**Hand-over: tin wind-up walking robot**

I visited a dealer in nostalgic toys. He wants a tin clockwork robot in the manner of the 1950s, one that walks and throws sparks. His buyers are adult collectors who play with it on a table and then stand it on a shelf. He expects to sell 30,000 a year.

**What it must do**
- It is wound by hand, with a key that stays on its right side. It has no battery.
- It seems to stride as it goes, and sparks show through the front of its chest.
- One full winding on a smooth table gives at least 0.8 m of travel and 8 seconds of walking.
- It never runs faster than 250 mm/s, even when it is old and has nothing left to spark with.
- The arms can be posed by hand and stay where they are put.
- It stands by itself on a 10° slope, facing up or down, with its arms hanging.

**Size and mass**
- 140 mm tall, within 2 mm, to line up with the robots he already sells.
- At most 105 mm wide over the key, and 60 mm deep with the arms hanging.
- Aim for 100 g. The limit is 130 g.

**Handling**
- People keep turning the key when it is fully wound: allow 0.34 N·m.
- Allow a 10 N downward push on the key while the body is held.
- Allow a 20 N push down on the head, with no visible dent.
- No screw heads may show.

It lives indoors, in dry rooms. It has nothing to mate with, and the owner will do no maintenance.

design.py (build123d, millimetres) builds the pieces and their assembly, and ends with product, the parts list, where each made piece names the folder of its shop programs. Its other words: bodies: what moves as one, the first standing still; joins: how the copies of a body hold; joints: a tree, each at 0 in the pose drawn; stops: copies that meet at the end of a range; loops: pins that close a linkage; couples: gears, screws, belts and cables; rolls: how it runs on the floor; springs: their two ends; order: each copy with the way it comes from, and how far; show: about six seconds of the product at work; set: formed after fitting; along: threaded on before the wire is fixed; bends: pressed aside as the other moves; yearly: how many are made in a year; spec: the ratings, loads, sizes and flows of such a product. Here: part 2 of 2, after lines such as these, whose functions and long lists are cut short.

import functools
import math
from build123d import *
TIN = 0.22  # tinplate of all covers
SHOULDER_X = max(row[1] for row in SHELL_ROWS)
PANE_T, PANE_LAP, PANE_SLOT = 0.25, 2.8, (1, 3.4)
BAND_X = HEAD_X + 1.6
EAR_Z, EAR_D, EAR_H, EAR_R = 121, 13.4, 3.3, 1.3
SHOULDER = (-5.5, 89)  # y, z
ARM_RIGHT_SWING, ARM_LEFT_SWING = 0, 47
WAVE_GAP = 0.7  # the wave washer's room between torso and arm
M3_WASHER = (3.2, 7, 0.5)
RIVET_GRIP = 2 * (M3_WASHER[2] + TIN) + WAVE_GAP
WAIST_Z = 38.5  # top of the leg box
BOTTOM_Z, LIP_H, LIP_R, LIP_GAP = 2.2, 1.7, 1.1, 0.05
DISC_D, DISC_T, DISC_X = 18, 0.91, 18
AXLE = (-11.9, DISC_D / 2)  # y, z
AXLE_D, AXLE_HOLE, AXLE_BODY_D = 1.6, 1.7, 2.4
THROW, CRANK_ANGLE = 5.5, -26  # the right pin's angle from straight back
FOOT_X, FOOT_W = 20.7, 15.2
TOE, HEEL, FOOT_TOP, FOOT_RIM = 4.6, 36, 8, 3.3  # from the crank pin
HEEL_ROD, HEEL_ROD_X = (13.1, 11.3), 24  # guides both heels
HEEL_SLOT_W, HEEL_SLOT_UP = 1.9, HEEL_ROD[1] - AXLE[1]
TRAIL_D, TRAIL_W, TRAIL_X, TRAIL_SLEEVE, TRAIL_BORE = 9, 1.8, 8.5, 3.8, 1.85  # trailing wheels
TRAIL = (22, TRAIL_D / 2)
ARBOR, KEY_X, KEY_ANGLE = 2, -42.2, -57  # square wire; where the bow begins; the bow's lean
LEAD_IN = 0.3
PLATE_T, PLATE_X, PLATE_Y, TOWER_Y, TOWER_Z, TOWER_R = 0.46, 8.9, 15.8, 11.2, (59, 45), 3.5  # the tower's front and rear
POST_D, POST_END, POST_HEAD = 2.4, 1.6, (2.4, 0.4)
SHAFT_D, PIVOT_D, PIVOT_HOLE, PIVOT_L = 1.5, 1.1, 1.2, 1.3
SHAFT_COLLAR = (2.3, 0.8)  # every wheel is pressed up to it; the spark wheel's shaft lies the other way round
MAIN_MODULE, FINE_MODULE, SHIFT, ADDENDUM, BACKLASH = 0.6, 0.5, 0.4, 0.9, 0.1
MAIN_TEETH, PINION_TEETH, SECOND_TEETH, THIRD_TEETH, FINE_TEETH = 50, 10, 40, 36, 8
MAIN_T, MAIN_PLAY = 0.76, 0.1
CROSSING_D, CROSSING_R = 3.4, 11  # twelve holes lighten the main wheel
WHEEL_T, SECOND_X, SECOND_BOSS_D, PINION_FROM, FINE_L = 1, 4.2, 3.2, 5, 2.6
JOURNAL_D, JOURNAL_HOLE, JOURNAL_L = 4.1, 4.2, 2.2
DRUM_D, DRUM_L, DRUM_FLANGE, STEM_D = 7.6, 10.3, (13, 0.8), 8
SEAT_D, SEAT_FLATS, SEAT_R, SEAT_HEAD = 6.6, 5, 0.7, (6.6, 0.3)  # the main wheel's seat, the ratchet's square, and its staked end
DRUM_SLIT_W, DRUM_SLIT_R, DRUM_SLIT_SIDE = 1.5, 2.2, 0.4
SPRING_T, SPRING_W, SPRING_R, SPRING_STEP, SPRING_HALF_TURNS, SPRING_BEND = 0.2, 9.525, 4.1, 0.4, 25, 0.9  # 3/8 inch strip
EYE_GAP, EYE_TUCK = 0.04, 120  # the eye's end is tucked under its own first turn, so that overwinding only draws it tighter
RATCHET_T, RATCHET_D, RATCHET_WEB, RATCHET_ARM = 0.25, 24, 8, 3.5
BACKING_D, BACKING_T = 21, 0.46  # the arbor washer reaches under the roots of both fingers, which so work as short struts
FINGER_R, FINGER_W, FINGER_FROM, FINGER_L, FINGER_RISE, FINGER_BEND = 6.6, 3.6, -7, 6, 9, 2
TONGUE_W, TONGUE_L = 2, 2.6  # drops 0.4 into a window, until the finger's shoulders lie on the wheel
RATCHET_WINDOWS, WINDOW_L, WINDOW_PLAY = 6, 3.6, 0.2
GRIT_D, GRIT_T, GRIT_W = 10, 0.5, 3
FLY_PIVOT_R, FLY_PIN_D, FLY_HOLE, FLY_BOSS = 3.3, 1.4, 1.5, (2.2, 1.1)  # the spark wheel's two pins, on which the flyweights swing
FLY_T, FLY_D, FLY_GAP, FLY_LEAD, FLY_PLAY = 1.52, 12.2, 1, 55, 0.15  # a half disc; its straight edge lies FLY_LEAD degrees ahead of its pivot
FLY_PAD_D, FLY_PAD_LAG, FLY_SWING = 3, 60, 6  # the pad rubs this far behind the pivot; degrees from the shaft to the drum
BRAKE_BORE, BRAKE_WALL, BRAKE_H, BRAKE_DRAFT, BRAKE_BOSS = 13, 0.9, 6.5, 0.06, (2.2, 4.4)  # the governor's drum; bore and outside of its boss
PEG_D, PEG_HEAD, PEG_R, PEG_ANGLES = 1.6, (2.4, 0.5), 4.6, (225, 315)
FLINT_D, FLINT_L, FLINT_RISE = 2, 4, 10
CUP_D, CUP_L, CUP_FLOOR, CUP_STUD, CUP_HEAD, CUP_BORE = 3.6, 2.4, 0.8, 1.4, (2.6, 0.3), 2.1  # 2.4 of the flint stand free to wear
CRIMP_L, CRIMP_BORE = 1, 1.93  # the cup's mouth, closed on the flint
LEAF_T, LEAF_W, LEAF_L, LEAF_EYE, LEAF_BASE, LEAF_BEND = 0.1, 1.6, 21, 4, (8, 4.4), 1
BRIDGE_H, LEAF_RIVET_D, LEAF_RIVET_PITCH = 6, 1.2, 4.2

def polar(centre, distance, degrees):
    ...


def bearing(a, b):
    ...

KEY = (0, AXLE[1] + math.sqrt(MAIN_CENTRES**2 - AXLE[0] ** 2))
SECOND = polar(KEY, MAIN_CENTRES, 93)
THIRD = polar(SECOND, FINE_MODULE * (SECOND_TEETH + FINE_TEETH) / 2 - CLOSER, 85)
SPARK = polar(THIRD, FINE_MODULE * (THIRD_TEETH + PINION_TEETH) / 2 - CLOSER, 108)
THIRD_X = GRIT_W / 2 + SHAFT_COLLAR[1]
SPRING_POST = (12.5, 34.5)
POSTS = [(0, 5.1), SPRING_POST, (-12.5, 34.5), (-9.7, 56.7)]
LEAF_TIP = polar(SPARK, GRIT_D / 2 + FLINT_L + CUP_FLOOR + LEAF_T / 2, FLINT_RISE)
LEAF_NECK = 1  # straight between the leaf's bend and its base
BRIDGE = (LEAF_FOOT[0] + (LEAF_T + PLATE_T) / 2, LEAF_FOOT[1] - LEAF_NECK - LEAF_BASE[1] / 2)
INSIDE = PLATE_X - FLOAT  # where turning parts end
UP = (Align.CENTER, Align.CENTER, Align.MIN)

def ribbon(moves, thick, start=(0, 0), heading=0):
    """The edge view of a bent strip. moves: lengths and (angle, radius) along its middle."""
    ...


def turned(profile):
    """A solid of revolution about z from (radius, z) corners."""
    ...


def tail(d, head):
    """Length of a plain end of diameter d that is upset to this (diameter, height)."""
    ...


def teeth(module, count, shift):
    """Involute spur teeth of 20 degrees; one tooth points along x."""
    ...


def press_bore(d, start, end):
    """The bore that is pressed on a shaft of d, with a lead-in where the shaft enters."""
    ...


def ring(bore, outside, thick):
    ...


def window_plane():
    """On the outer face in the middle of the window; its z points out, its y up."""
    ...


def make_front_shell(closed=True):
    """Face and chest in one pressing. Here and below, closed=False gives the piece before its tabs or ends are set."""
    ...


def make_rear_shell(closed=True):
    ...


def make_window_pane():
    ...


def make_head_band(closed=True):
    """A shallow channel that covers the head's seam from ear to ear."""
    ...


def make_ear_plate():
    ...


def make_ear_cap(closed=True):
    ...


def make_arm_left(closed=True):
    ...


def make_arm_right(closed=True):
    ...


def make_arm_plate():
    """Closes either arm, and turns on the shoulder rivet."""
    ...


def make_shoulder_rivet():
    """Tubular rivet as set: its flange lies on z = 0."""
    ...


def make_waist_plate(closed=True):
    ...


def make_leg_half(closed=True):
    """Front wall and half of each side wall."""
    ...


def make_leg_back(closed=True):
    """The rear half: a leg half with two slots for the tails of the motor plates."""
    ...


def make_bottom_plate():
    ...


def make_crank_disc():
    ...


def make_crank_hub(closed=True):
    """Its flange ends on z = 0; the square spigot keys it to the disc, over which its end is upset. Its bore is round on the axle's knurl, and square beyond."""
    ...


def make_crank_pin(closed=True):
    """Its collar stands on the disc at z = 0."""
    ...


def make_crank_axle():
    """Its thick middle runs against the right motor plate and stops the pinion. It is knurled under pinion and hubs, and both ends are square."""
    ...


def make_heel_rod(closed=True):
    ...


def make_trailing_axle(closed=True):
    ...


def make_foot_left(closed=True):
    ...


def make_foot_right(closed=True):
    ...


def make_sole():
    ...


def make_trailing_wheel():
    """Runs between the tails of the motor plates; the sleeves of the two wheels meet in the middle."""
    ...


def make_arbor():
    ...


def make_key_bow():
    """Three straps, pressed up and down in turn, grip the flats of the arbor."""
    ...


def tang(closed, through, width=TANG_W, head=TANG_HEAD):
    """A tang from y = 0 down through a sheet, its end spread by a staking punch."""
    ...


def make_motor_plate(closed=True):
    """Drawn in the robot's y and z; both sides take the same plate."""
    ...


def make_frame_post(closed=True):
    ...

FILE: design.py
def shaft_profile():
    half = [(SHAFT_D / 2, INSIDE - 0.2), (SHAFT_D / 2 - 0.05, INSIDE), (PIVOT_D / 2, INSIDE), (PIVOT_D / 2, INSIDE + PIVOT_L - 0.2),
            (PIVOT_D / 2 - 0.15, INSIDE + PIVOT_L), (0, INSIDE + PIVOT_L)]
    r, collar = SHAFT_D / 2, SHAFT_COLLAR[0] / 2
    return [(x, -z) for x, z in half[::-1]] + [(r, GRIT_W / 2), (collar, GRIT_W / 2), (collar, THIRD_X), (r, THIRD_X)] + half


def make_shaft():
    return turned(shaft_profile())


DRUM_TO = DRUM_L - INSIDE
FINGER_BLADE = Plane((FINGER_FROM, -FINGER_R, RATCHET_T + FINGER_BEND)).rotated((0, -FINGER_RISE, 0)).offset(-FINGER_BEND - RATCHET_T)
FINGER_TIP = FINGER_BLADE.from_local_coords((FINGER_L + TONGUE_L, 0, 0)).X
BACKING_X = INSIDE - SEAT_HEAD[1] - BACKING_T
MAIN_X = BACKING_X - FINGER_BLADE.from_local_coords((FINGER_L, 0, RATCHET_T)).Z - MAIN_T


def seat_square(play=0):
    with BuildSketch() as square:
        RectangleRounded(SEAT_FLATS + play, SEAT_FLATS + play, SEAT_R)
    return square.sketch


def make_spring_hub(closed=True):
    """Cast round the arbor: both journals, the drum whose slit takes the mainspring, the main wheel's seat, and the square that drives
    the ratchet. The square's end is staked over the arbor washer."""
    end, r, flange_to, square_from = INSIDE + JOURNAL_L, JOURNAL_D / 2, DRUM_TO + DRUM_FLANGE[1], BACKING_X - RATCHET_T
    square = seat_square()
    spare = SEAT_HEAD[1] * math.pi * (SEAT_HEAD[0] ** 2 / 4 - r**2) / (square.area - math.pi * r**2)
    with BuildPart() as hub:
        add(turned([(0, -end), (r, -end), (r, -INSIDE), (DRUM_D / 2 - 0.15, -INSIDE), (DRUM_D / 2, DRUM_TO), (DRUM_FLANGE[0] / 2, DRUM_TO),
                    (DRUM_FLANGE[0] / 2, flange_to), (STEM_D / 2 + 0.08, flange_to), (STEM_D / 2, MAIN_X), (SEAT_D / 2, MAIN_X),
                    (SEAT_D / 2, square_from), (r, square_from), (r, end), (0, end)]))
        rims = hub.edges().filter_by(GeomType.CIRCLE)
        chamfer([e for e in rims if abs(e.arc_center.Z) > INSIDE + 0.1], LEAD_IN)
        fillet([e for e in hub.edges().filter_by(GeomType.CIRCLE) if DRUM_TO - 0.1 < e.arc_center.Z < flange_to + 0.1 and e.radius < STEM_D / 2 + 0.1], 0.3)
        extrude(Plane.XY.offset(square_from) * square, amount=RATCHET_T + BACKING_T + (0 if closed else spare))
        if closed:
            with Locations((0, 0, INSIDE - SEAT_HEAD[1])):
                Cylinder(SEAT_HEAD[0] / 2, SEAT_HEAD[1], align=UP)
        with BuildSketch(Plane.XY.offset(-end)):
            with Locations((DRUM_SLIT_R, DRUM_SLIT_SIDE)):
                Rectangle(DRUM_D, DRUM_SLIT_W, align=(Align.MIN, Align.CENTER))
        extrude(amount=DRUM_TO + end, mode=Mode.SUBTRACT)
        add(make_arbor(), mode=Mode.SUBTRACT)
    return hub.part


def spring_path():
    """Start, heading and moves of the run-down spring: hook in the drum, half turns that grow, tail, eye round the post."""
    post = (SPRING_POST[0] - KEY[0], SPRING_POST[1] - KEY[1])
    post = polar((0, 0), math.hypot(*post), bearing((0, 0), post) - KEY_ANGLE)
    start = (DRUM_SLIT_R + 0.1, -0.15)
    knee = math.sqrt((SPRING_R - SPRING_BEND) ** 2 - (SPRING_BEND - start[1]) ** 2)
    heading = math.degrees(math.atan2(start[1] - SPRING_BEND, knee)) - 90
    moves, centre, radius = [knee - start[0], (heading, SPRING_BEND)], (0, 0), SPRING_R
    for _ in range(SPRING_HALF_TURNS):
        moves.append((-180, radius))
        heading -= 180
        centre, radius = polar(centre, SPRING_STEP, heading - 90), radius + SPRING_STEP
    curl = (SPRING_T + EYE_GAP) / 2
    eye = (POST_D + SPRING_T) / 2 + EYE_GAP + 2 * curl
    span = math.dist(centre, post)
    leave = bearing(centre, post) - math.degrees(math.asin((radius - eye) / span))
    return start, 0, moves + [(-((heading - leave) % 360), radius), math.sqrt(span**2 - (radius - eye) ** 2), (-180, eye), (-180, eye - curl), (-EYE_TUCK, eye - 2 * curl)]


def make_mainspring():
    start, heading, moves = spring_path()
    with BuildPart() as spring:
        extrude(ribbon(moves, SPRING_T, start, heading), amount=SPRING_W / 2, both=True)
    return spring.part


def make_main_wheel():
    """Turns freely on the spring hub; the ratchet's tongues push on the ends of its curved windows."""
    with BuildSketch() as window:
        Circle(math.hypot(FINGER_R + TONGUE_W / 2, FINGER_TIP) + WINDOW_PLAY)
        Circle(FINGER_R - TONGUE_W / 2 - WINDOW_PLAY, mode=Mode.SUBTRACT)
        with Locations((FINGER_TIP + 0.02, 0)):
            Rectangle(WINDOW_L, 2 * FINGER_R, align=(Align.MAX, Align.MIN), mode=Mode.INTERSECT)
        fillet(window.vertices(), 0.2)
    with BuildPart() as wheel:
        with BuildSketch():
            add(teeth(MAIN_MODULE, MAIN_TEETH, -SHIFT), rotation=bearing(KEY, AXLE) - KEY_ANGLE)
            Circle((SEAT_D + MAIN_PLAY) / 2, mode=Mode.SUBTRACT)
            with PolarLocations(0, RATCHET_WINDOWS):
                add(window.sketch, mode=Mode.SUBTRACT)
            with PolarLocations(CROSSING_R, 2 * RATCHET_WINDOWS):
                Circle(CROSSING_D / 2, mode=Mode.SUBTRACT)
        extrude(amount=MAIN_T)
    return wheel.part


def ratchet_outline():
    """The flat part, as far as the bends of the two fingers."""
    far, square = RATCHET_ARM - FINGER_FROM, seat_square(0.08)
    with BuildSketch() as outline:
        Rectangle(2 * far, RATCHET_WEB)
        with PolarLocations(0, 2), Locations((-far, 0)):
            Rectangle(RATCHET_ARM - 0.6, FINGER_R + FINGER_W / 2, align=(Align.MIN, Align.MAX))
            with Locations((0, -FINGER_R)):
                Rectangle(RATCHET_ARM, FINGER_W, align=(Align.MIN, Align.CENTER))
        Circle(RATCHET_D / 2, mode=Mode.INTERSECT)
        fillet([v for v in outline.vertices() if abs(abs(v.X) + FINGER_FROM) > 0.01], 0.3)
        add(square, mode=Mode.SUBTRACT)
    return outline.sketch


def finger_outline():
    with BuildSketch() as outline:
        Rectangle(FINGER_L, FINGER_W, align=(Align.MIN, Align.CENTER))
        Rectangle(FINGER_L + TONGUE_L, TONGUE_W, align=(Align.MIN, Align.CENTER))
    return outline.sketch


def make_ratchet():
    """Each tongue lies along the circle that it runs on: winding draws it up its own ramp, running pushes it end on."""
    knee = Plane.XZ.offset(FINGER_R) * ribbon([(FINGER_RISE, FINGER_BEND + RATCHET_T / 2)], RATCHET_T, (FINGER_FROM, RATCHET_T / 2))
    outline, blade = ratchet_outline(), FINGER_BLADE * finger_outline()
    with BuildPart() as ratchet:
        extrude(outline, amount=RATCHET_T)
        for turn in (0, 180):
            extrude(Rot(0, 0, turn) * knee, amount=FINGER_W / 2, both=True)
            extrude(Rot(0, 0, turn) * blade, amount=RATCHET_T)
    return ratchet.part


def make_arbor_washer():
    """Backs the ratchet, and turns with it on the square."""
    square = seat_square(0.08)
    with BuildPart() as washer:
        with BuildSketch():
            Circle(BACKING_D / 2)
            add(square, mode=Mode.SUBTRACT)
        extrude(amount=BACKING_T)
    return washer.part


def make_axle_pinion():
    with BuildPart() as pinion:
        extrude(teeth(MAIN_MODULE, PINION_TEETH, SHIFT), amount=FINE_L, dir=(0, 0, 1))
        Cylinder(AXLE_D + 0.1, INSIDE - PINION_FROM, align=UP)
        add(press_bore(AXLE_D, 0, INSIDE - PINION_FROM), mode=Mode.SUBTRACT)
    return pinion.part


def cluster(wheel_teeth, module, pinion_teeth, boss):
    """A wheel from z = 0 with its pinion on top; below, a boss reaches to the shaft's collar."""
    with BuildPart() as gear:
        extrude(teeth(FINE_MODULE, wheel_teeth, -SHIFT), amount=WHEEL_T, dir=(0, 0, 1))
        extrude(teeth(module, pinion_teeth, SHIFT), amount=WHEEL_T + FINE_L, dir=(0, 0, 1))
        if boss:
            Cylinder(SECOND_BOSS_D / 2, boss, align=(Align.CENTER, Align.CENTER, Align.MAX))
            fillet([e for e in gear.edges().filter_by(GeomType.CIRCLE) if e.is_closed and abs(e.arc_center.Z) < 0.01], 0.4)
        add(press_bore(SHAFT_D, -boss, WHEEL_T + FINE_L), mode=Mode.SUBTRACT)
    return gear.part


def make_second_wheel():
    return cluster(SECOND_TEETH, MAIN_MODULE, PINION_TEETH, SECOND_X - THIRD_X)


def make_third_wheel():
    return cluster(THIRD_TEETH, FINE_MODULE, FINE_TEETH, 0)


FLY_X = -GRIT_W / 2 - FLY_BOSS[1] - FLY_PLAY - FLY_T


def make_spark_wheel():
    """Wheel, pinion and the flyweights' pins in one casting; the grit band is glued on the rim."""
    rim, half, top = GRIT_D / 2 - GRIT_T - 0.03, GRIT_W / 2, THIRD_X + WHEEL_T + 0.5
    boss, pin, seat, end = FLY_BOSS[0] / 2, FLY_PIN_D / 2, -half - FLY_BOSS[1], FLY_X - 2 * LEAD_IN
    with BuildPart() as wheel:
        Cylinder(rim, GRIT_W)
        extrude(teeth(FINE_MODULE, PINION_TEETH, SHIFT).translate((0, 0, half)), amount=top - half, dir=(0, 0, 1))
        with PolarLocations(FLY_PIVOT_R, 2):
            add(turned([(0, end), (pin - 0.2, end), (pin, end + LEAD_IN), (pin, seat), (boss, seat), (boss, -half), (0, -half)]))
        add(press_bore(SHAFT_D, -half, top), mode=Mode.SUBTRACT)
    return wheel.part


def flyweight_outline():
    """As it lies when flung out: the spark shaft at the origin, its pivot on the x axis, its pad on the drum. It trails its pivot, so it can't grab."""
    clear = SHAFT_D / 2 + 2 * FLY_PIVOT_R * math.sin(math.radians(FLY_SWING / 2))
    with BuildSketch() as outline:
        Circle(FLY_D / 2)
        with Locations(polar((0, 0), (BRAKE_BORE - FLY_PAD_D) / 2, -FLY_PAD_LAG)):
            Circle(FLY_PAD_D / 2)
        with Locations(Location(polar((0, 0), FLY_GAP / 2, FLY_LEAD - 90), FLY_LEAD)):
            Rectangle(2 * FLY_D, FLY_D, align=(Align.CENTER, Align.MIN), mode=Mode.SUBTRACT)
        fillet(outline.vertices(), 0.8)
        Circle(clear, mode=Mode.SUBTRACT)
        with Locations((FLY_PIVOT_R, 0)):
            Circle(FLY_HOLE / 2, mode=Mode.SUBTRACT)
    return outline.sketch


def make_flyweight():
    outline = flyweight_outline()
    with BuildPart() as weight:
        extrude(outline, amount=FLY_T)
    return weight.part


def make_governor_drum(closed=True):
    """A cup that stands on the right motor plate at z = 0, on two pegs that are staked hot. Its boss keeps the flyweights on their pins."""
    bore, outside, (hole, boss), boss_top = BRAKE_BORE / 2, BRAKE_BORE / 2 + BRAKE_WALL, BRAKE_BOSS, PLATE_X + FLY_X - FLY_PLAY
    r, (head, high) = PEG_D / 2, PEG_HEAD
    end = [(0, -PLATE_T - high), (head / 2, -PLATE_T - high), (head / 2, -PLATE_T), (r, -PLATE_T)] if closed else \
          [(0, -PLATE_T - tail(PEG_D, PEG_HEAD)), (r - 0.15, -PLATE_T - tail(PEG_D, PEG_HEAD)), (r, LEAD_IN - PLATE_T - tail(PEG_D, PEG_HEAD))]
    with BuildPart() as drum:
        add(turned([(hole / 2, 0), (outside + BRAKE_DRAFT, 0), (outside, BRAKE_H), (bore + BRAKE_DRAFT / 2, BRAKE_H), (bore - BRAKE_DRAFT / 2, BRAKE_WALL),
                    (boss / 2 + BRAKE_DRAFT, BRAKE_WALL), (boss / 2, boss_top), (hole / 2 + BRAKE_DRAFT, boss_top)]))
        fillet([e for e in drum.edges().filter_by(GeomType.CIRCLE) if abs(e.arc_center.Z - BRAKE_WALL) < 0.01], 0.4)
        chamfer(drum.edges().filter_by(GeomType.CIRCLE).group_by(Axis.Z)[-1].sort_by(SortBy.RADIUS)[0], LEAD_IN)
        with Locations(*[polar((0, 0), PEG_R, a) for a in PEG_ANGLES]):
            add(turned([*end, (r, 0), (0, 0)]))
    return drum.part


def make_grit_band():
    return ring(GRIT_D - 2 * GRIT_T, GRIT_D, GRIT_W)


def make_flint():
    with BuildPart() as flint:
        Cylinder(FLINT_D / 2, FLINT_L, align=UP)
        chamfer(flint.edges().filter_by(GeomType.CIRCLE), 0.1)
    return flint.part


def cup_profile(closed):
    r, bore, (head, high) = CUP_STUD / 2, CUP_BORE / 2, CUP_HEAD
    low = [(0, -LEAF_T - high), (head / 2, -LEAF_T - high), (head / 2, -LEAF_T), (r, -LEAF_T)] if closed else \
          [(0, -LEAF_T - tail(CUP_STUD, CUP_HEAD)), (r, -LEAF_T - tail(CUP_STUD, CUP_HEAD))]
    neck, crimp = math.sqrt(CUP_D**2 - CUP_BORE**2 + CRIMP_BORE**2) / 2, CUP_L - CRIMP_L
    mouth = [(CUP_D / 2, crimp - 0.3), (neck, crimp), (neck, CUP_L), (CRIMP_BORE / 2, CUP_L), (CRIMP_BORE / 2, crimp), (bore, crimp - 0.3)] if closed else \
            [(CUP_D / 2, CUP_L), (bore, CUP_L)]
    return [*low, (r, 0), (CUP_D / 2, 0), *mouth, (bore, CUP_FLOOR), (0, CUP_FLOOR)]


def make_flint_cup(closed=True):
    return turned(cup_profile(closed))


LEAF_ROOT = LEAF_BASE[1] / 2 + LEAF_NECK  # from the rivets to the bend


def make_flint_leaf():
    """The base lies on z = 0 with its rivets on the x axis; the blade rises along y and leans toward z."""
    blade = Plane((0, LEAF_ROOT, LEAF_T / 2 + LEAF_BEND)).rotated((FLINT_RISE, 0, 0)).offset(-LEAF_BEND - LEAF_T / 2)
    with BuildPart() as leaf:
        with BuildSketch() as base:
            RectangleRounded(*LEAF_BASE, 1)
            Rectangle(LEAF_W, LEAF_ROOT, align=(Align.CENTER, Align.MIN))
            fillet([v for v in base.vertices() if abs(v.X) < LEAF_W and v.Y < LEAF_ROOT - 0.1], 0.5)
            with GridLocations(LEAF_RIVET_PITCH, 0, 2, 1):
                Circle(LEAF_RIVET_D / 2 + 0.05, mode=Mode.SUBTRACT)
        extrude(amount=LEAF_T)
        extrude(Plane.YZ * ribbon([(FLINT_RISE, LEAF_BEND)], LEAF_T, (LEAF_ROOT, LEAF_T / 2)), amount=LEAF_W / 2, both=True)
        with BuildSketch(blade):
            Rectangle(LEAF_W, LEAF_L, align=(Align.CENTER, Align.MIN))
            with Locations((0, LEAF_L)):
                Circle(LEAF_EYE / 2)
                Circle(CUP_STUD / 2 + 0.025, mode=Mode.SUBTRACT)
        extrude(amount=LEAF_T)
    return leaf.part


def make_flint_bridge(closed=True):
    with BuildPart() as bridge:
        with BuildSketch():
            RectangleRounded(2 * PLATE_X, BRIDGE_H, 0.3)
            for s in (-1, 1):
                with Locations(Location((s * PLATE_X, 0), s * 90)):
                    add(tang(closed, PLATE_T))
            with GridLocations(LEAF_RIVET_PITCH, 0, 2, 1):
                Circle(LEAF_RIVET_D / 2 + 0.05, mode=Mode.SUBTRACT)
        extrude(amount=PLATE_T)
    return bridge.part


def make_leaf_rivet():
    """Round-head rivet as set, z = 0 to minus its grip."""
    grip, r = LEAF_T + PLATE_T, LEAF_RIVET_D / 2
    head, high = 1.75 * r, 1.2 * r
    with BuildPart() as rivet:
        with BuildSketch(Plane.XZ):
            with BuildLine():
                Polyline((head, 0), (r, 0), (r, -grip), (head, -grip))
                TangentArc((0, -grip - high), (head, -grip), tangent=(1, 0))
                Line((0, -grip - high), (0, high))
                TangentArc((0, high), (head, 0), tangent=(1, 0))
            make_face()
        revolve(axis=Axis.Z)
    return rivet.part


# ---------------------------------------------------------------- places
def at(centre, x=0, turn=0):
    """On the cross axis through centre (y, z): the piece's z lies along +x."""
    return Pos(x, *centre) * Plane.YZ.location * Rot(0, 0, turn)


def outward(centre, x, turn=0):
    """The same, with the piece's z pointing away from the robot's middle."""
    return at(centre, x, turn) * Rot(180 * (x < 0), 0, 0)


def meshed(driver, turn, count, follower, follower_count):
    """The turn of a pinion at which its teeth lie in the gaps of its driver."""
    line = bearing(driver, follower)
    return line + 180 + 180 / follower_count - (turn - line) * count / follower_count


def crank_pin(s):
    return polar(AXLE, THROW, CRANK_ANGLE + 180 * (s > 0))


def foot_lean(s):
    return bearing(crank_pin(s), HEEL_ROD) - math.degrees(math.asin(HEEL_SLOT_UP / math.dist(crank_pin(s), HEEL_ROD)))


def foot_at(s):
    return at(crank_pin(s), s * (FOOT_X + FOOT_W / 2), foot_lean(s))


AXLE_TURN = meshed(KEY, bearing(KEY, AXLE), MAIN_TEETH, AXLE, PINION_TEETH)
SECOND_TURN = meshed(KEY, bearing(KEY, AXLE), MAIN_TEETH, SECOND, PINION_TEETH)
THIRD_TURN = meshed(SECOND, SECOND_TURN, SECOND_TEETH, THIRD, FINE_TEETH)
SPARK_TURN = meshed(THIRD, THIRD_TURN, THIRD_TEETH, SPARK, PINION_TEETH) % (360 / PINION_TEETH)
FLY_PIVOTS = [polar(SPARK, FLY_PIVOT_R, SPARK_TURN + turn) for turn in (0, 180)]
FLY_REST = (0, -FLY_SWING)  # at rest the lower flyweight lies on the drum, the upper one on the shaft
ARM_X = SHOULDER_X + WAVE_GAP
SIDES = (-1, 1)  # right, left

if __name__ == "__main__":
    ear_plate, ear_cap, arm_plate, flyweight, sole = make_ear_plate(), make_ear_cap(), make_arm_plate(), make_flyweight(), make_sole()
    disc, hub, pin, trailing_wheel = make_crank_disc(), make_crank_hub(), make_crank_pin(), make_trailing_wheel()
    motor_plate, post, shaft, leaf_rivet = make_motor_plate(), make_frame_post(), make_shaft(), make_leaf_rivet()
    shoulder_rivet, washer, wave_washer = make_shoulder_rivet(), ring(*M3_WASHER), ring(*M3_WASHER)
    swing = {-1: ARM_RIGHT_SWING - 90, 1: ARM_LEFT_SWING - 90}
    crank = {-1: CRANK_ANGLE, 1: CRANK_ANGLE + 180}
    sole_on_foot = Plane(((HEEL - TOE) / 2, -FOOT_RIM - TIN, 0), x_dir=(0, 0, 1), z_dir=(0, 1, 0)).location
    leaf_base = Plane((0, BRIDGE[0] - PLATE_T / 2, BRIDGE[1]), x_dir=(1, 0, 0), z_dir=(0, -1, 0)).location
    flint_seat = Plane((0, *polar(LEAF_TIP, LEAF_T / 2, FLINT_RISE + 180)), x_dir=(1, 0, 0), z_dir=(0, *polar((0, 0), 1, FLINT_RISE + 180))).location
    assembly = Compound(children=[
        Location() * make_front_shell(),  # Front shell-1
        Rot(0, 0, 180) * make_rear_shell(),  # Rear shell-1
        window_plane().offset(-TIN - PANE_T - 0.02).location * make_window_pane(),  # Window pane-1
        Location() * make_head_band(),  # Head band-1
        *[outward((0, EAR_Z), s * BAND_X) * ear_plate for s in SIDES],  # Ear plate
        *[outward((0, EAR_Z), s * (BAND_X + TIN), 90) * ear_cap for s in SIDES],  # Ear cap
        at(SHOULDER, -ARM_X - TIN, swing[-1]) * make_arm_right(),  # Arm right-1
        at(SHOULDER, ARM_X + TIN, swing[1]) * make_arm_left(),  # Arm left-1
        *[at(SHOULDER, s * (ARM_X + TIN / 2) - TIN / 2, swing[s]) * arm_plate for s in SIDES],  # Arm plate
        *[outward(SHOULDER, s * (ARM_X + TIN + M3_WASHER[2])) * shoulder_rivet for s in SIDES],  # Shoulder rivet
        *[outward(SHOULDER, s * x) * washer for s in SIDES for x in (ARM_X + TIN, SHOULDER_X - TIN - M3_WASHER[2])],  # Shoulder washer
        *[outward(SHOULDER, s * (ARM_X - M3_WASHER[2])) * wave_washer for s in SIDES],  # Wave washer
        Pos(0, 0, WAIST_Z) * make_waist_plate(),  # Waist plate-1
        Location() * make_leg_half(),  # Leg half-1
        Rot(0, 0, 180) * make_leg_back(),  # Leg back-1
        Pos(0, 0, BOTTOM_Z) * make_bottom_plate(),  # Bottom plate-1
        foot_at(-1) * make_foot_right(),  # Foot right-1
        foot_at(1) * make_foot_left(),  # Foot left-1
        *[foot_at(s) * sole_on_foot * sole for s in SIDES],  # Sole
        *[outward(AXLE, s * DISC_X, crank[s]) * disc for s in SIDES],  # Crank disc
        *[outward(AXLE, s * DISC_X, crank[s]) * hub for s in SIDES],  # Crank hub
        *[outward(crank_pin(s), s * (DISC_X + DISC_T), crank[s]) * pin for s in SIDES],  # Crank pin
        at(AXLE, 0, CRANK_ANGLE) * make_crank_axle(),  # Crank axle-1
        at(AXLE, PINION_FROM, AXLE_TURN) * make_axle_pinion(),  # Axle pinion-1
        at(HEEL_ROD) * make_heel_rod(),  # Heel rod-1
        at(TRAIL) * make_trailing_axle(),  # Trailing axle-1
        *[at(TRAIL) * Rot(180 * (s < 0), 0, 0) * trailing_wheel for s in SIDES],  # Trailing wheel
        *[at((0, 0), x) * motor_plate for x in (-PLATE_X - PLATE_T, PLATE_X)],  # Motor plate
        *[at(place) * post for place in POSTS],  # Frame post
        at(KEY, 0, KEY_ANGLE) * make_arbor(),  # Arbor-1
        at(KEY, KEY_X, KEY_ANGLE) * Plane((0, 0, 0), x_dir=(0, 0, -1), z_dir=(0, 1, 0)).location * make_key_bow(),  # Key bow-1
        at(KEY, 0, KEY_ANGLE) * make_spring_hub(),  # Spring hub-1
        at(KEY, DRUM_TO - DRUM_L / 2, KEY_ANGLE) * make_mainspring(),  # Mainspring-1
        at(KEY, BACKING_X, KEY_ANGLE) * Rot(180, 0, 0) * make_ratchet(),  # Ratchet-1
        at(KEY, MAIN_X, KEY_ANGLE) * make_main_wheel(),  # Main wheel-1
        at(KEY, BACKING_X, KEY_ANGLE) * make_arbor_washer(),  # Arbor washer-1
        *[at(place) * Rot(180 * (place == SPARK), 0, 0) * shaft for place in (SECOND, THIRD, SPARK)],  # Shaft
        at(SECOND, SECOND_X, SECOND_TURN) * make_second_wheel(),  # Second wheel-1
        at(THIRD, THIRD_X, THIRD_TURN) * make_third_wheel(),  # Third wheel-1
        at(SPARK, 0, SPARK_TURN) * make_spark_wheel(),  # Spark wheel-1
        at(SPARK, -GRIT_W / 2) * make_grit_band(),  # Grit band-1
        *[at(FLY_PIVOTS[k], FLY_X, SPARK_TURN + 180 * k + FLY_REST[k]) * Pos(-FLY_PIVOT_R, 0, 0) * flyweight for k in (0, 1)],  # Flyweight
        at(SPARK, -PLATE_X) * make_governor_drum(),  # Governor drum-1
        leaf_base * Pos(0, 0, -PLATE_T) * make_flint_bridge(),  # Flint bridge-1
        leaf_base * make_flint_leaf(),  # Flint leaf-1
        *[leaf_base * Pos(s * LEAF_RIVET_PITCH / 2, 0, LEAF_T) * leaf_rivet for s in SIDES],  # Leaf rivet
        flint_seat * make_flint_cup(),  # Flint cup-1
        flint_seat * Pos(0, 0, CUP_FLOOR) * make_flint(),  # Flint-1
    ])


def made(name, material, finish, **words):
    return {name: {"folder": name.lower().replace(" ", "_"), "material": material, "finish": finish, **words}}


def hinge(name, on, moves, centre, x=0, **words):
    return {"name": name, "type": "hinge", "on": on, "moves": moves, "at": [x, *centre], "axis": [1, 0, 0], **words}


def put(names, way=None, travel=40, **words):
    names = [names] if isinstance(names, str) else names
    return {"put": names, **({"from": way, "travel": travel} if way else {}), **words}


RIGHT, LEFT, FRONT, REAR, ABOVE, BELOW = [-1, 0, 0], [1, 0, 0], [0, -1, 0], [0, 1, 0], [0, 0, 1], [0, 0, -1]
TINPLATE = "steel DC01"
HALF_HARD = "structural steel S355"  # half-hard cold-rolled strip of that strength
WIRE, AXLE_STEEL, ARBOR_STEEL = "cold-heading steel C10C", "bolt steel 23MnB4", "steel C45"
SILVER, BLUE, BRIGHT = "#aeadb0 paint", "#8fb6ea paint", "tin"
WINDOW_IN = list(-window_plane().z_dir)
FLINT_WAY = [0, *polar((0, 0), 1, FLINT_RISE + 180)]
STEP_UP = MAIN_TEETH / PINION_TEETH
OVERWIND = 0.34  # N m that fingers put on a toy's key against the tight coil


def crank_steps(n, way, back):
    return {"group": f"crank {n}", "steps": [put(f"Crank disc-{n}"), put(f"Crank hub-{n}", back, 10), put(f"Crank pin-{n}", way, 10)]}


def foot_steps(n, name, s):
    return {"group": f"foot {n}", "steps": [put(name), put(f"Sole-{n}", [0, *polar((0, 0), 1, foot_lean(s) - 90)], 10)]}


def pivot_steps(n, way, back):
    return {"group": f"pivot {n}", "steps": [put(f"Arm plate-{n}"), put(f"Shoulder washer-{2 * n - 1}", way, 10), put(f"Shoulder rivet-{n}", way, 10),
                                             put(f"Wave washer-{n}", back, 10)]}


def ear_steps(n, way):
    return {"group": f"ear {n}", "steps": [put(f"Ear plate-{n}"), put(f"Ear cap-{n}", way, 10)]}


product = {
    "name": "Tin wind-up sparking robot",
    "yearly": 30000,
    "pieces": {
        **made("Front shell", TINPLATE, SILVER, set=True),
        **made("Rear shell", TINPLATE, SILVER, set=True),
        **made("Window pane", "PET", "#2a0306 plastic", flexible=True),
        **made("Head band", TINPLATE, BRIGHT, set=True),
        **made("Ear plate", TINPLATE, BRIGHT),
        **made("Ear cap", TINPLATE, "#c4121a paint", set=True),
        **made("Arm right", TINPLATE, BLUE, set=True),
        **made("Arm left", TINPLATE, BLUE, set=True),
        **made("Arm plate", TINPLATE, BRIGHT),
        "Shoulder rivet": {"bought": f"tubular rivet 3 x 0.5 x 4, DIN 7340, steel, grips {RIVET_GRIP:.2f}", "material": "zinc steel", "finish": "zinc steel", "grams": 0.17, "set": True},
        "Shoulder washer": {"bought": "ISO7089 M3"},
        "Wave washer": {"bought": "DIN137 M3"},
        **made("Waist plate", HALF_HARD, BRIGHT, set=True),
        **made("Leg half", TINPLATE, SILVER, set=True),
        **made("Leg back", TINPLATE, SILVER, set=True),

        **made("Bottom plate", TINPLATE, BRIGHT),
        **made("Foot right", TINPLATE, BRIGHT, set=True),
        **made("Foot left", TINPLATE, BRIGHT, set=True),
        **made("Sole", TINPLATE, BRIGHT),
        **made("Crank disc", "steel DC01", "nickel"),
        **made("Crank hub", WIRE, "nickel", set=True),
        **made("Crank pin", WIRE, "nickel", set=True),
        **made("Crank axle", AXLE_STEEL, "nickel"),
        **made("Axle pinion", "zinc", "zinc"),
        **made("Heel rod", WIRE, "nickel", set=True),
        **made("Trailing axle", WIRE, "nickel", set=True),
        **made("Trailing wheel", "acetal (POM)", "black plastic"),
        **made("Motor plate", HALF_HARD, BRIGHT, set=True),
        **made("Frame post", WIRE, "zinc steel", set=True),
        **made("Arbor", ARBOR_STEEL, "nickel"),
        **made("Key bow", HALF_HARD, "brass"),
        **made("Spring hub", "zinc", "zinc", set=True),
        **made("Mainspring", "spring steel", "blackened steel", flexible=True),
        **made("Ratchet", "spring steel", "blackened steel", flexible=True),
        **made("Main wheel", "brass C260", "brass"),
        **made("Arbor washer", "steel DC01", BRIGHT),
        **made("Shaft", WIRE, "nickel"),
        **made("Second wheel", "acetal (POM)", "white plastic"),
        **made("Third wheel", "PA6", "white plastic"),
        **made("Spark wheel", "zinc", "zinc"),
        "Grit band": {"bought": "emery band 9 x 10 x 3, grit P80", "material": "emery cloth", "finish": "dark grey", "grams": 0.07},  # bought as a sleeve, and slit to width
        **made("Flyweight", "brass C260", "brass"),
        **made("Governor drum", "PA6", "white plastic", set=True),
        **made("Flint bridge", "steel DC01", BRIGHT, set=True),
        **made("Flint leaf", "spring steel", "blackened steel", flexible=True),
        "Leaf rivet": {"bought": f"RIVET {LEAF_RIVET_D}x{LEAF_T + PLATE_T:.2f}"},
        **made("Flint cup", "brass C260", "brass", set=True),
        "Flint": {"bought": "soft toy flint 2 x 4", "material": "ferrocerium", "finish": "dark grey", "grams": 0.08},
    },
    "bodies": {
        "frame": ["Motor plate-1"],
        "main wheel": ["Main wheel-1"],
        "key": ["Arbor-1", "Key bow-1", "Spring hub-1", "Ratchet-1", "Arbor washer-1"],
        "crank": ["Crank axle-1", "Axle pinion-1", *[f"Crank {part}-{n}" for part in ("disc", "hub", "pin") for n in (1, 2)]],
        "right foot": ["Foot right-1", "Sole-1"],
        "left foot": ["Foot left-1", "Sole-2"],
        "second wheel": ["Shaft-1", "Second wheel-1"],
        "third wheel": ["Shaft-2", "Third wheel-1"],
        "spark wheel": ["Shaft-3", "Spark wheel-1", "Grit band-1"],
        **{f"flyweight {n}": [f"Flyweight-{n}"] for n in (1, 2)},
        "right trailing wheel": ["Trailing wheel-1"],
        "left trailing wheel": ["Trailing wheel-2"],
        "right arm": ["Arm right-1", "Arm plate-1"],
        "left arm": ["Arm left-1", "Arm plate-2"],
    },
    # Posts, hubs, pins, pegs, rivets, the cup and the tangs of motor plates and bridge are upset. Heel rod and trailing axle have a collar on one
    # plate and a pinch on the other. Every other stake is a tab folded over
    "joins": [
        *[[f"Frame post-{n}", f"Motor plate-{m}", "stake"] for n in (1, 2, 3, 4) for m in (1, 2)],
        *[[first, f"Motor plate-{m}", "stake"] for first in ("Flint bridge-1", "Heel rod-1", "Trailing axle-1") for m in (1, 2)],
        ["Governor drum-1", "Motor plate-1", "stake"], ["Spring hub-1", "Arbor washer-1", "stake"],
        ["Flint cup-1", "Flint leaf-1", "stake"], ["Flint cup-1", "Flint-1", "crimp"],
        ["Spring hub-1", "Arbor-1", "overmould"], ["Key bow-1", "Arbor-1", "crimp"],
        ["Axle pinion-1", "Crank axle-1", "press"], ["Second wheel-1", "Shaft-1", "press"], ["Third wheel-1", "Shaft-2", "press"],
        ["Spark wheel-1", "Shaft-3", "press"], ["Grit band-1", "Spark wheel-1", "glue"],
        *[join for n in (1, 2) for join in (
            [f"Crank hub-{n}", "Crank axle-1", "press"], [f"Crank hub-{n}", f"Crank disc-{n}", "stake"], [f"Crank pin-{n}", f"Crank disc-{n}", "stake"],
            [f"Motor plate-{n}", "Bottom plate-1", "stake"], [f"Motor plate-{n}", "Waist plate-1", "stake"],
            [f"Ear cap-{n}", f"Ear plate-{n}", "stake"], ["Rear shell-1", f"Ear plate-{n}", "stake"], [f"Shoulder rivet-{n}", f"Shoulder washer-{2 * n}", "stake"])],
        *[join for leg in ("Leg half-1", "Leg back-1") for join in ([leg, "Bottom plate-1", "stake"], ["Waist plate-1", leg, "stake"])],
        ["Foot right-1", "Sole-1", "stake"], ["Foot left-1", "Sole-2", "stake"], ["Arm right-1", "Arm plate-1", "stake"], ["Arm left-1", "Arm plate-2", "stake"],
        ["Front shell-1", "Window pane-1", "stake"], ["Rear shell-1", "Front shell-1", "stake"], ["Head band-1", "Front shell-1", "stake"], ["Head band-1", "Rear shell-1", "stake"],
        ["Front shell-1", "Waist plate-1", "stake"], ["Rear shell-1", "Waist plate-1", "stake"],
    ],
    # The ratchet lets wind go forward only, and run goes back by as much. Neither has an end of its own, but the key as a whole
    # stops 7 turns from run down, where the coil lies solid on its drum
    "joints": [
        hinge("run", "frame", "main wheel", KEY, MAIN_X),
        hinge("wind", "main wheel", "key", KEY, MAIN_X),
        hinge("crank", "frame", "crank", AXLE),
        hinge("right foot", "crank", "right foot", crank_pin(-1), -FOOT_X - FOOT_W / 2),
        hinge("left foot", "crank", "left foot", crank_pin(1), FOOT_X + FOOT_W / 2),
        hinge("second wheel", "frame", "second wheel", SECOND),
        hinge("third wheel", "frame", "third wheel", THIRD),
        hinge("spark wheel", "frame", "spark wheel", SPARK),
        *[hinge(f"flyweight {k + 1}", "spark wheel", f"flyweight {k + 1}", FLY_PIVOTS[k], FLY_X + FLY_T / 2,
                range=[-FLY_SWING - FLY_REST[k], -FLY_REST[k]], holds_by="load") for k in (0, 1)],
        hinge("right trailing wheel", "frame", "right trailing wheel", TRAIL, -TRAIL_X),
        hinge("left trailing wheel", "frame", "left trailing wheel", TRAIL, TRAIL_X),
        hinge("right shoulder", "frame", "right arm", SHOULDER, -ARM_X, holds_by=["Wave washer-1", "Arm plate-1"]),
        hinge("left shoulder", "frame", "left arm", SHOULDER, ARM_X, holds_by=["Wave washer-2", "Arm plate-2"]),
    ],
    "stops": [{"joint": f"flyweight {k + 1}", "at": end - FLY_REST[k], "between": [f"Flyweight-{k + 1}", other]}
              for k in (0, 1) for end, other in ((-FLY_SWING, "Shaft-3"), (0, "Governor drum-1"))],
    "loops": [{"between": [foot, "frame"], "type": "slot", "at": [s * (FOOT_X + TIN / 2), *HEEL_ROD], "axis": [1, 0, 0], "along": [0, *polar((0, 0), 1, foot_lean(s))]}
              for foot, s in (("right foot", -1), ("left foot", 1))],
    "couples": [
        {"follows": "crank", "drive": "run", "ratio": -STEP_UP, "between": ["Axle pinion-1", "Main wheel-1"]},
        {"follows": "second wheel", "drive": "run", "ratio": -STEP_UP, "between": ["Second wheel-1", "Main wheel-1"]},
        {"follows": "third wheel", "drive": "second wheel", "ratio": -SECOND_TEETH / FINE_TEETH, "between": ["Third wheel-1", "Second wheel-1"]},
        {"follows": "spark wheel", "drive": "third wheel", "ratio": -THIRD_TEETH / PINION_TEETH, "between": ["Spark wheel-1", "Third wheel-1"]},
    ],
    # The mainspring is the only drive: 79 N mm at its 7 turns. Flint and walking take their share, and the governor the rest: two flyweights,
    # geared up 90 times, rub in their drum. The cranks start at about 180 rpm, and stay under 230 without a flint; one winding walks the robot 1 m in 11 seconds.
    "springs": [{"copy": "Mainspring-1", "from": ["frame", [DRUM_TO - DRUM_L / 2, *SPRING_POST]], "to": ["key", [DRUM_TO - DRUM_L / 2, *polar(KEY, DRUM_SLIT_R + 0.1, KEY_ANGLE)]]}],
    "bends": [["Ratchet-1", "Main wheel-1"]],
    "rolls": {"along": FRONT, "driven_by": "crank",
              "wheels": [["crank", "Crank disc-1"], ["crank", "Crank disc-2"], ["right trailing wheel", "Trailing wheel-1"], ["left trailing wheel", "Trailing wheel-2"]]},
    # The spring hub is cast round the arbor, not slid on. The key bow slides on open and is then squeezed
    # The motor is built on its left plate, with the key upward; a pin holds the flint back until its bridge is in.
    # The four ear tabs are turned out first; the band's forked legs slide down over them, the ear plates follow, and then they are folded.
    # A horn that reaches up through the open waist clinches the band's own two tabs.
    "order": [
        {"group": "arbor", "steps": [put("Arbor-1"), put("Spring hub-1", LEFT, 30), put("Main wheel-1", LEFT, 15), put("Ratchet-1", LEFT, 15),
                                     put("Arbor washer-1", LEFT, 15)]},
        {"group": "axle", "steps": [put("Crank axle-1"), put("Axle pinion-1", LEFT, 20)]},
        {"group": "second", "steps": [put("Shaft-1"), put("Second wheel-1", LEFT, 15)]},
        {"group": "third", "steps": [put("Shaft-2"), put("Third wheel-1", LEFT, 15)]},
        {"group": "spark", "steps": [put("Shaft-3"), put("Spark wheel-1", LEFT, 15), put("Grit band-1", LEFT, 15)]},
        {"group": "right plate", "steps": [put("Motor plate-1"), put("Governor drum-1", LEFT, 10)]},
        {"group": "flint", "steps": [put("Flint bridge-1"), put("Flint leaf-1", FRONT, 10), put(["Leaf rivet-1", "Leaf rivet-2"], FRONT, 10),
                                     put("Flint cup-1", FLINT_WAY, 10), put("Flint-1", FLINT_WAY, 10)]},
        crank_steps(1, RIGHT, LEFT), crank_steps(2, LEFT, RIGHT),
        foot_steps(1, "Foot right-1", -1), foot_steps(2, "Foot left-1", 1),
        pivot_steps(1, RIGHT, LEFT), pivot_steps(2, LEFT, RIGHT),
        ear_steps(1, RIGHT), ear_steps(2, LEFT),
        {"group": "body", "steps": [
            put("Front shell-1"), put("Window pane-1", WINDOW_IN, 30),
            put("@pivot 1", RIGHT, 15), put("Shoulder washer-2", LEFT, 10), put("@pivot 2", LEFT, 15), put("Shoulder washer-4", RIGHT, 10),
            put("Arm right-1", RIGHT, 15), put("Arm left-1", LEFT, 15),  # after the rivets are set; each arm is swung forward to fold its tabs
            put("Rear shell-1", REAR), put("Head band-1", ABOVE), put("@ear 1", RIGHT, 15), put("@ear 2", LEFT, 15)]},
        put("Motor plate-2"),
        put([f"Frame post-{n}" for n in (1, 2, 3, 4)], RIGHT, 25),
        put("@arbor", RIGHT, 30), put("@axle", RIGHT), put("@second", RIGHT, 25), put("@third", RIGHT, 25), put("@spark", RIGHT, 25),
        put("@flint", RIGHT, 25), put("Flyweight-1", RIGHT, 10), put("Flyweight-2", RIGHT, 10), put("Mainspring-1", RIGHT, 60),
        put("@right plate", RIGHT, 55), put("Heel rod-1", RIGHT, 50),
        put("Waist plate-1", ABOVE), put("@body", ABOVE, 50),  # all six waist tabs are folded before the leg box covers them
        put("Leg half-1", FRONT), put("Leg back-1", REAR), put("Bottom plate-1", BELOW, 15),
        put("Trailing wheel-1", REAR, 15), put("Trailing wheel-2", REAR, 15), put("Trailing axle-1", RIGHT, 25),
        put("@crank 1", RIGHT, 30), put("@crank 2", LEFT, 30), put("@foot 1", RIGHT, 30), put("@foot 2", LEFT, 30),
        put("Key bow-1", RIGHT, 15),
    ],
    "show": [
        {"move": {"right shoulder": -100, "left shoulder": -140}, "seconds": 0.8},
        {"move": {"right shoulder": 0, "left shoulder": 0}, "seconds": 0.8},
        {"move": {"wind": 900}, "seconds": 1.8},
        {"move": {"flyweight 2": FLY_SWING}, "seconds": 0.1},
        {"move": {"run": -432}, "seconds": 3, "steady": True},
    ],
    "spec": {"size": [None, None, 140], "grams": 100,
             # Overwinding, and a hard push on key and head
             "loads": [{"joint": "wind", "newton_metres": OVERWIND}, {"on": "Key bow-1", "newtons": 10, "way": BELOW}, {"on": "Head band-1", "newtons": 20, "way": BELOW}]},
}
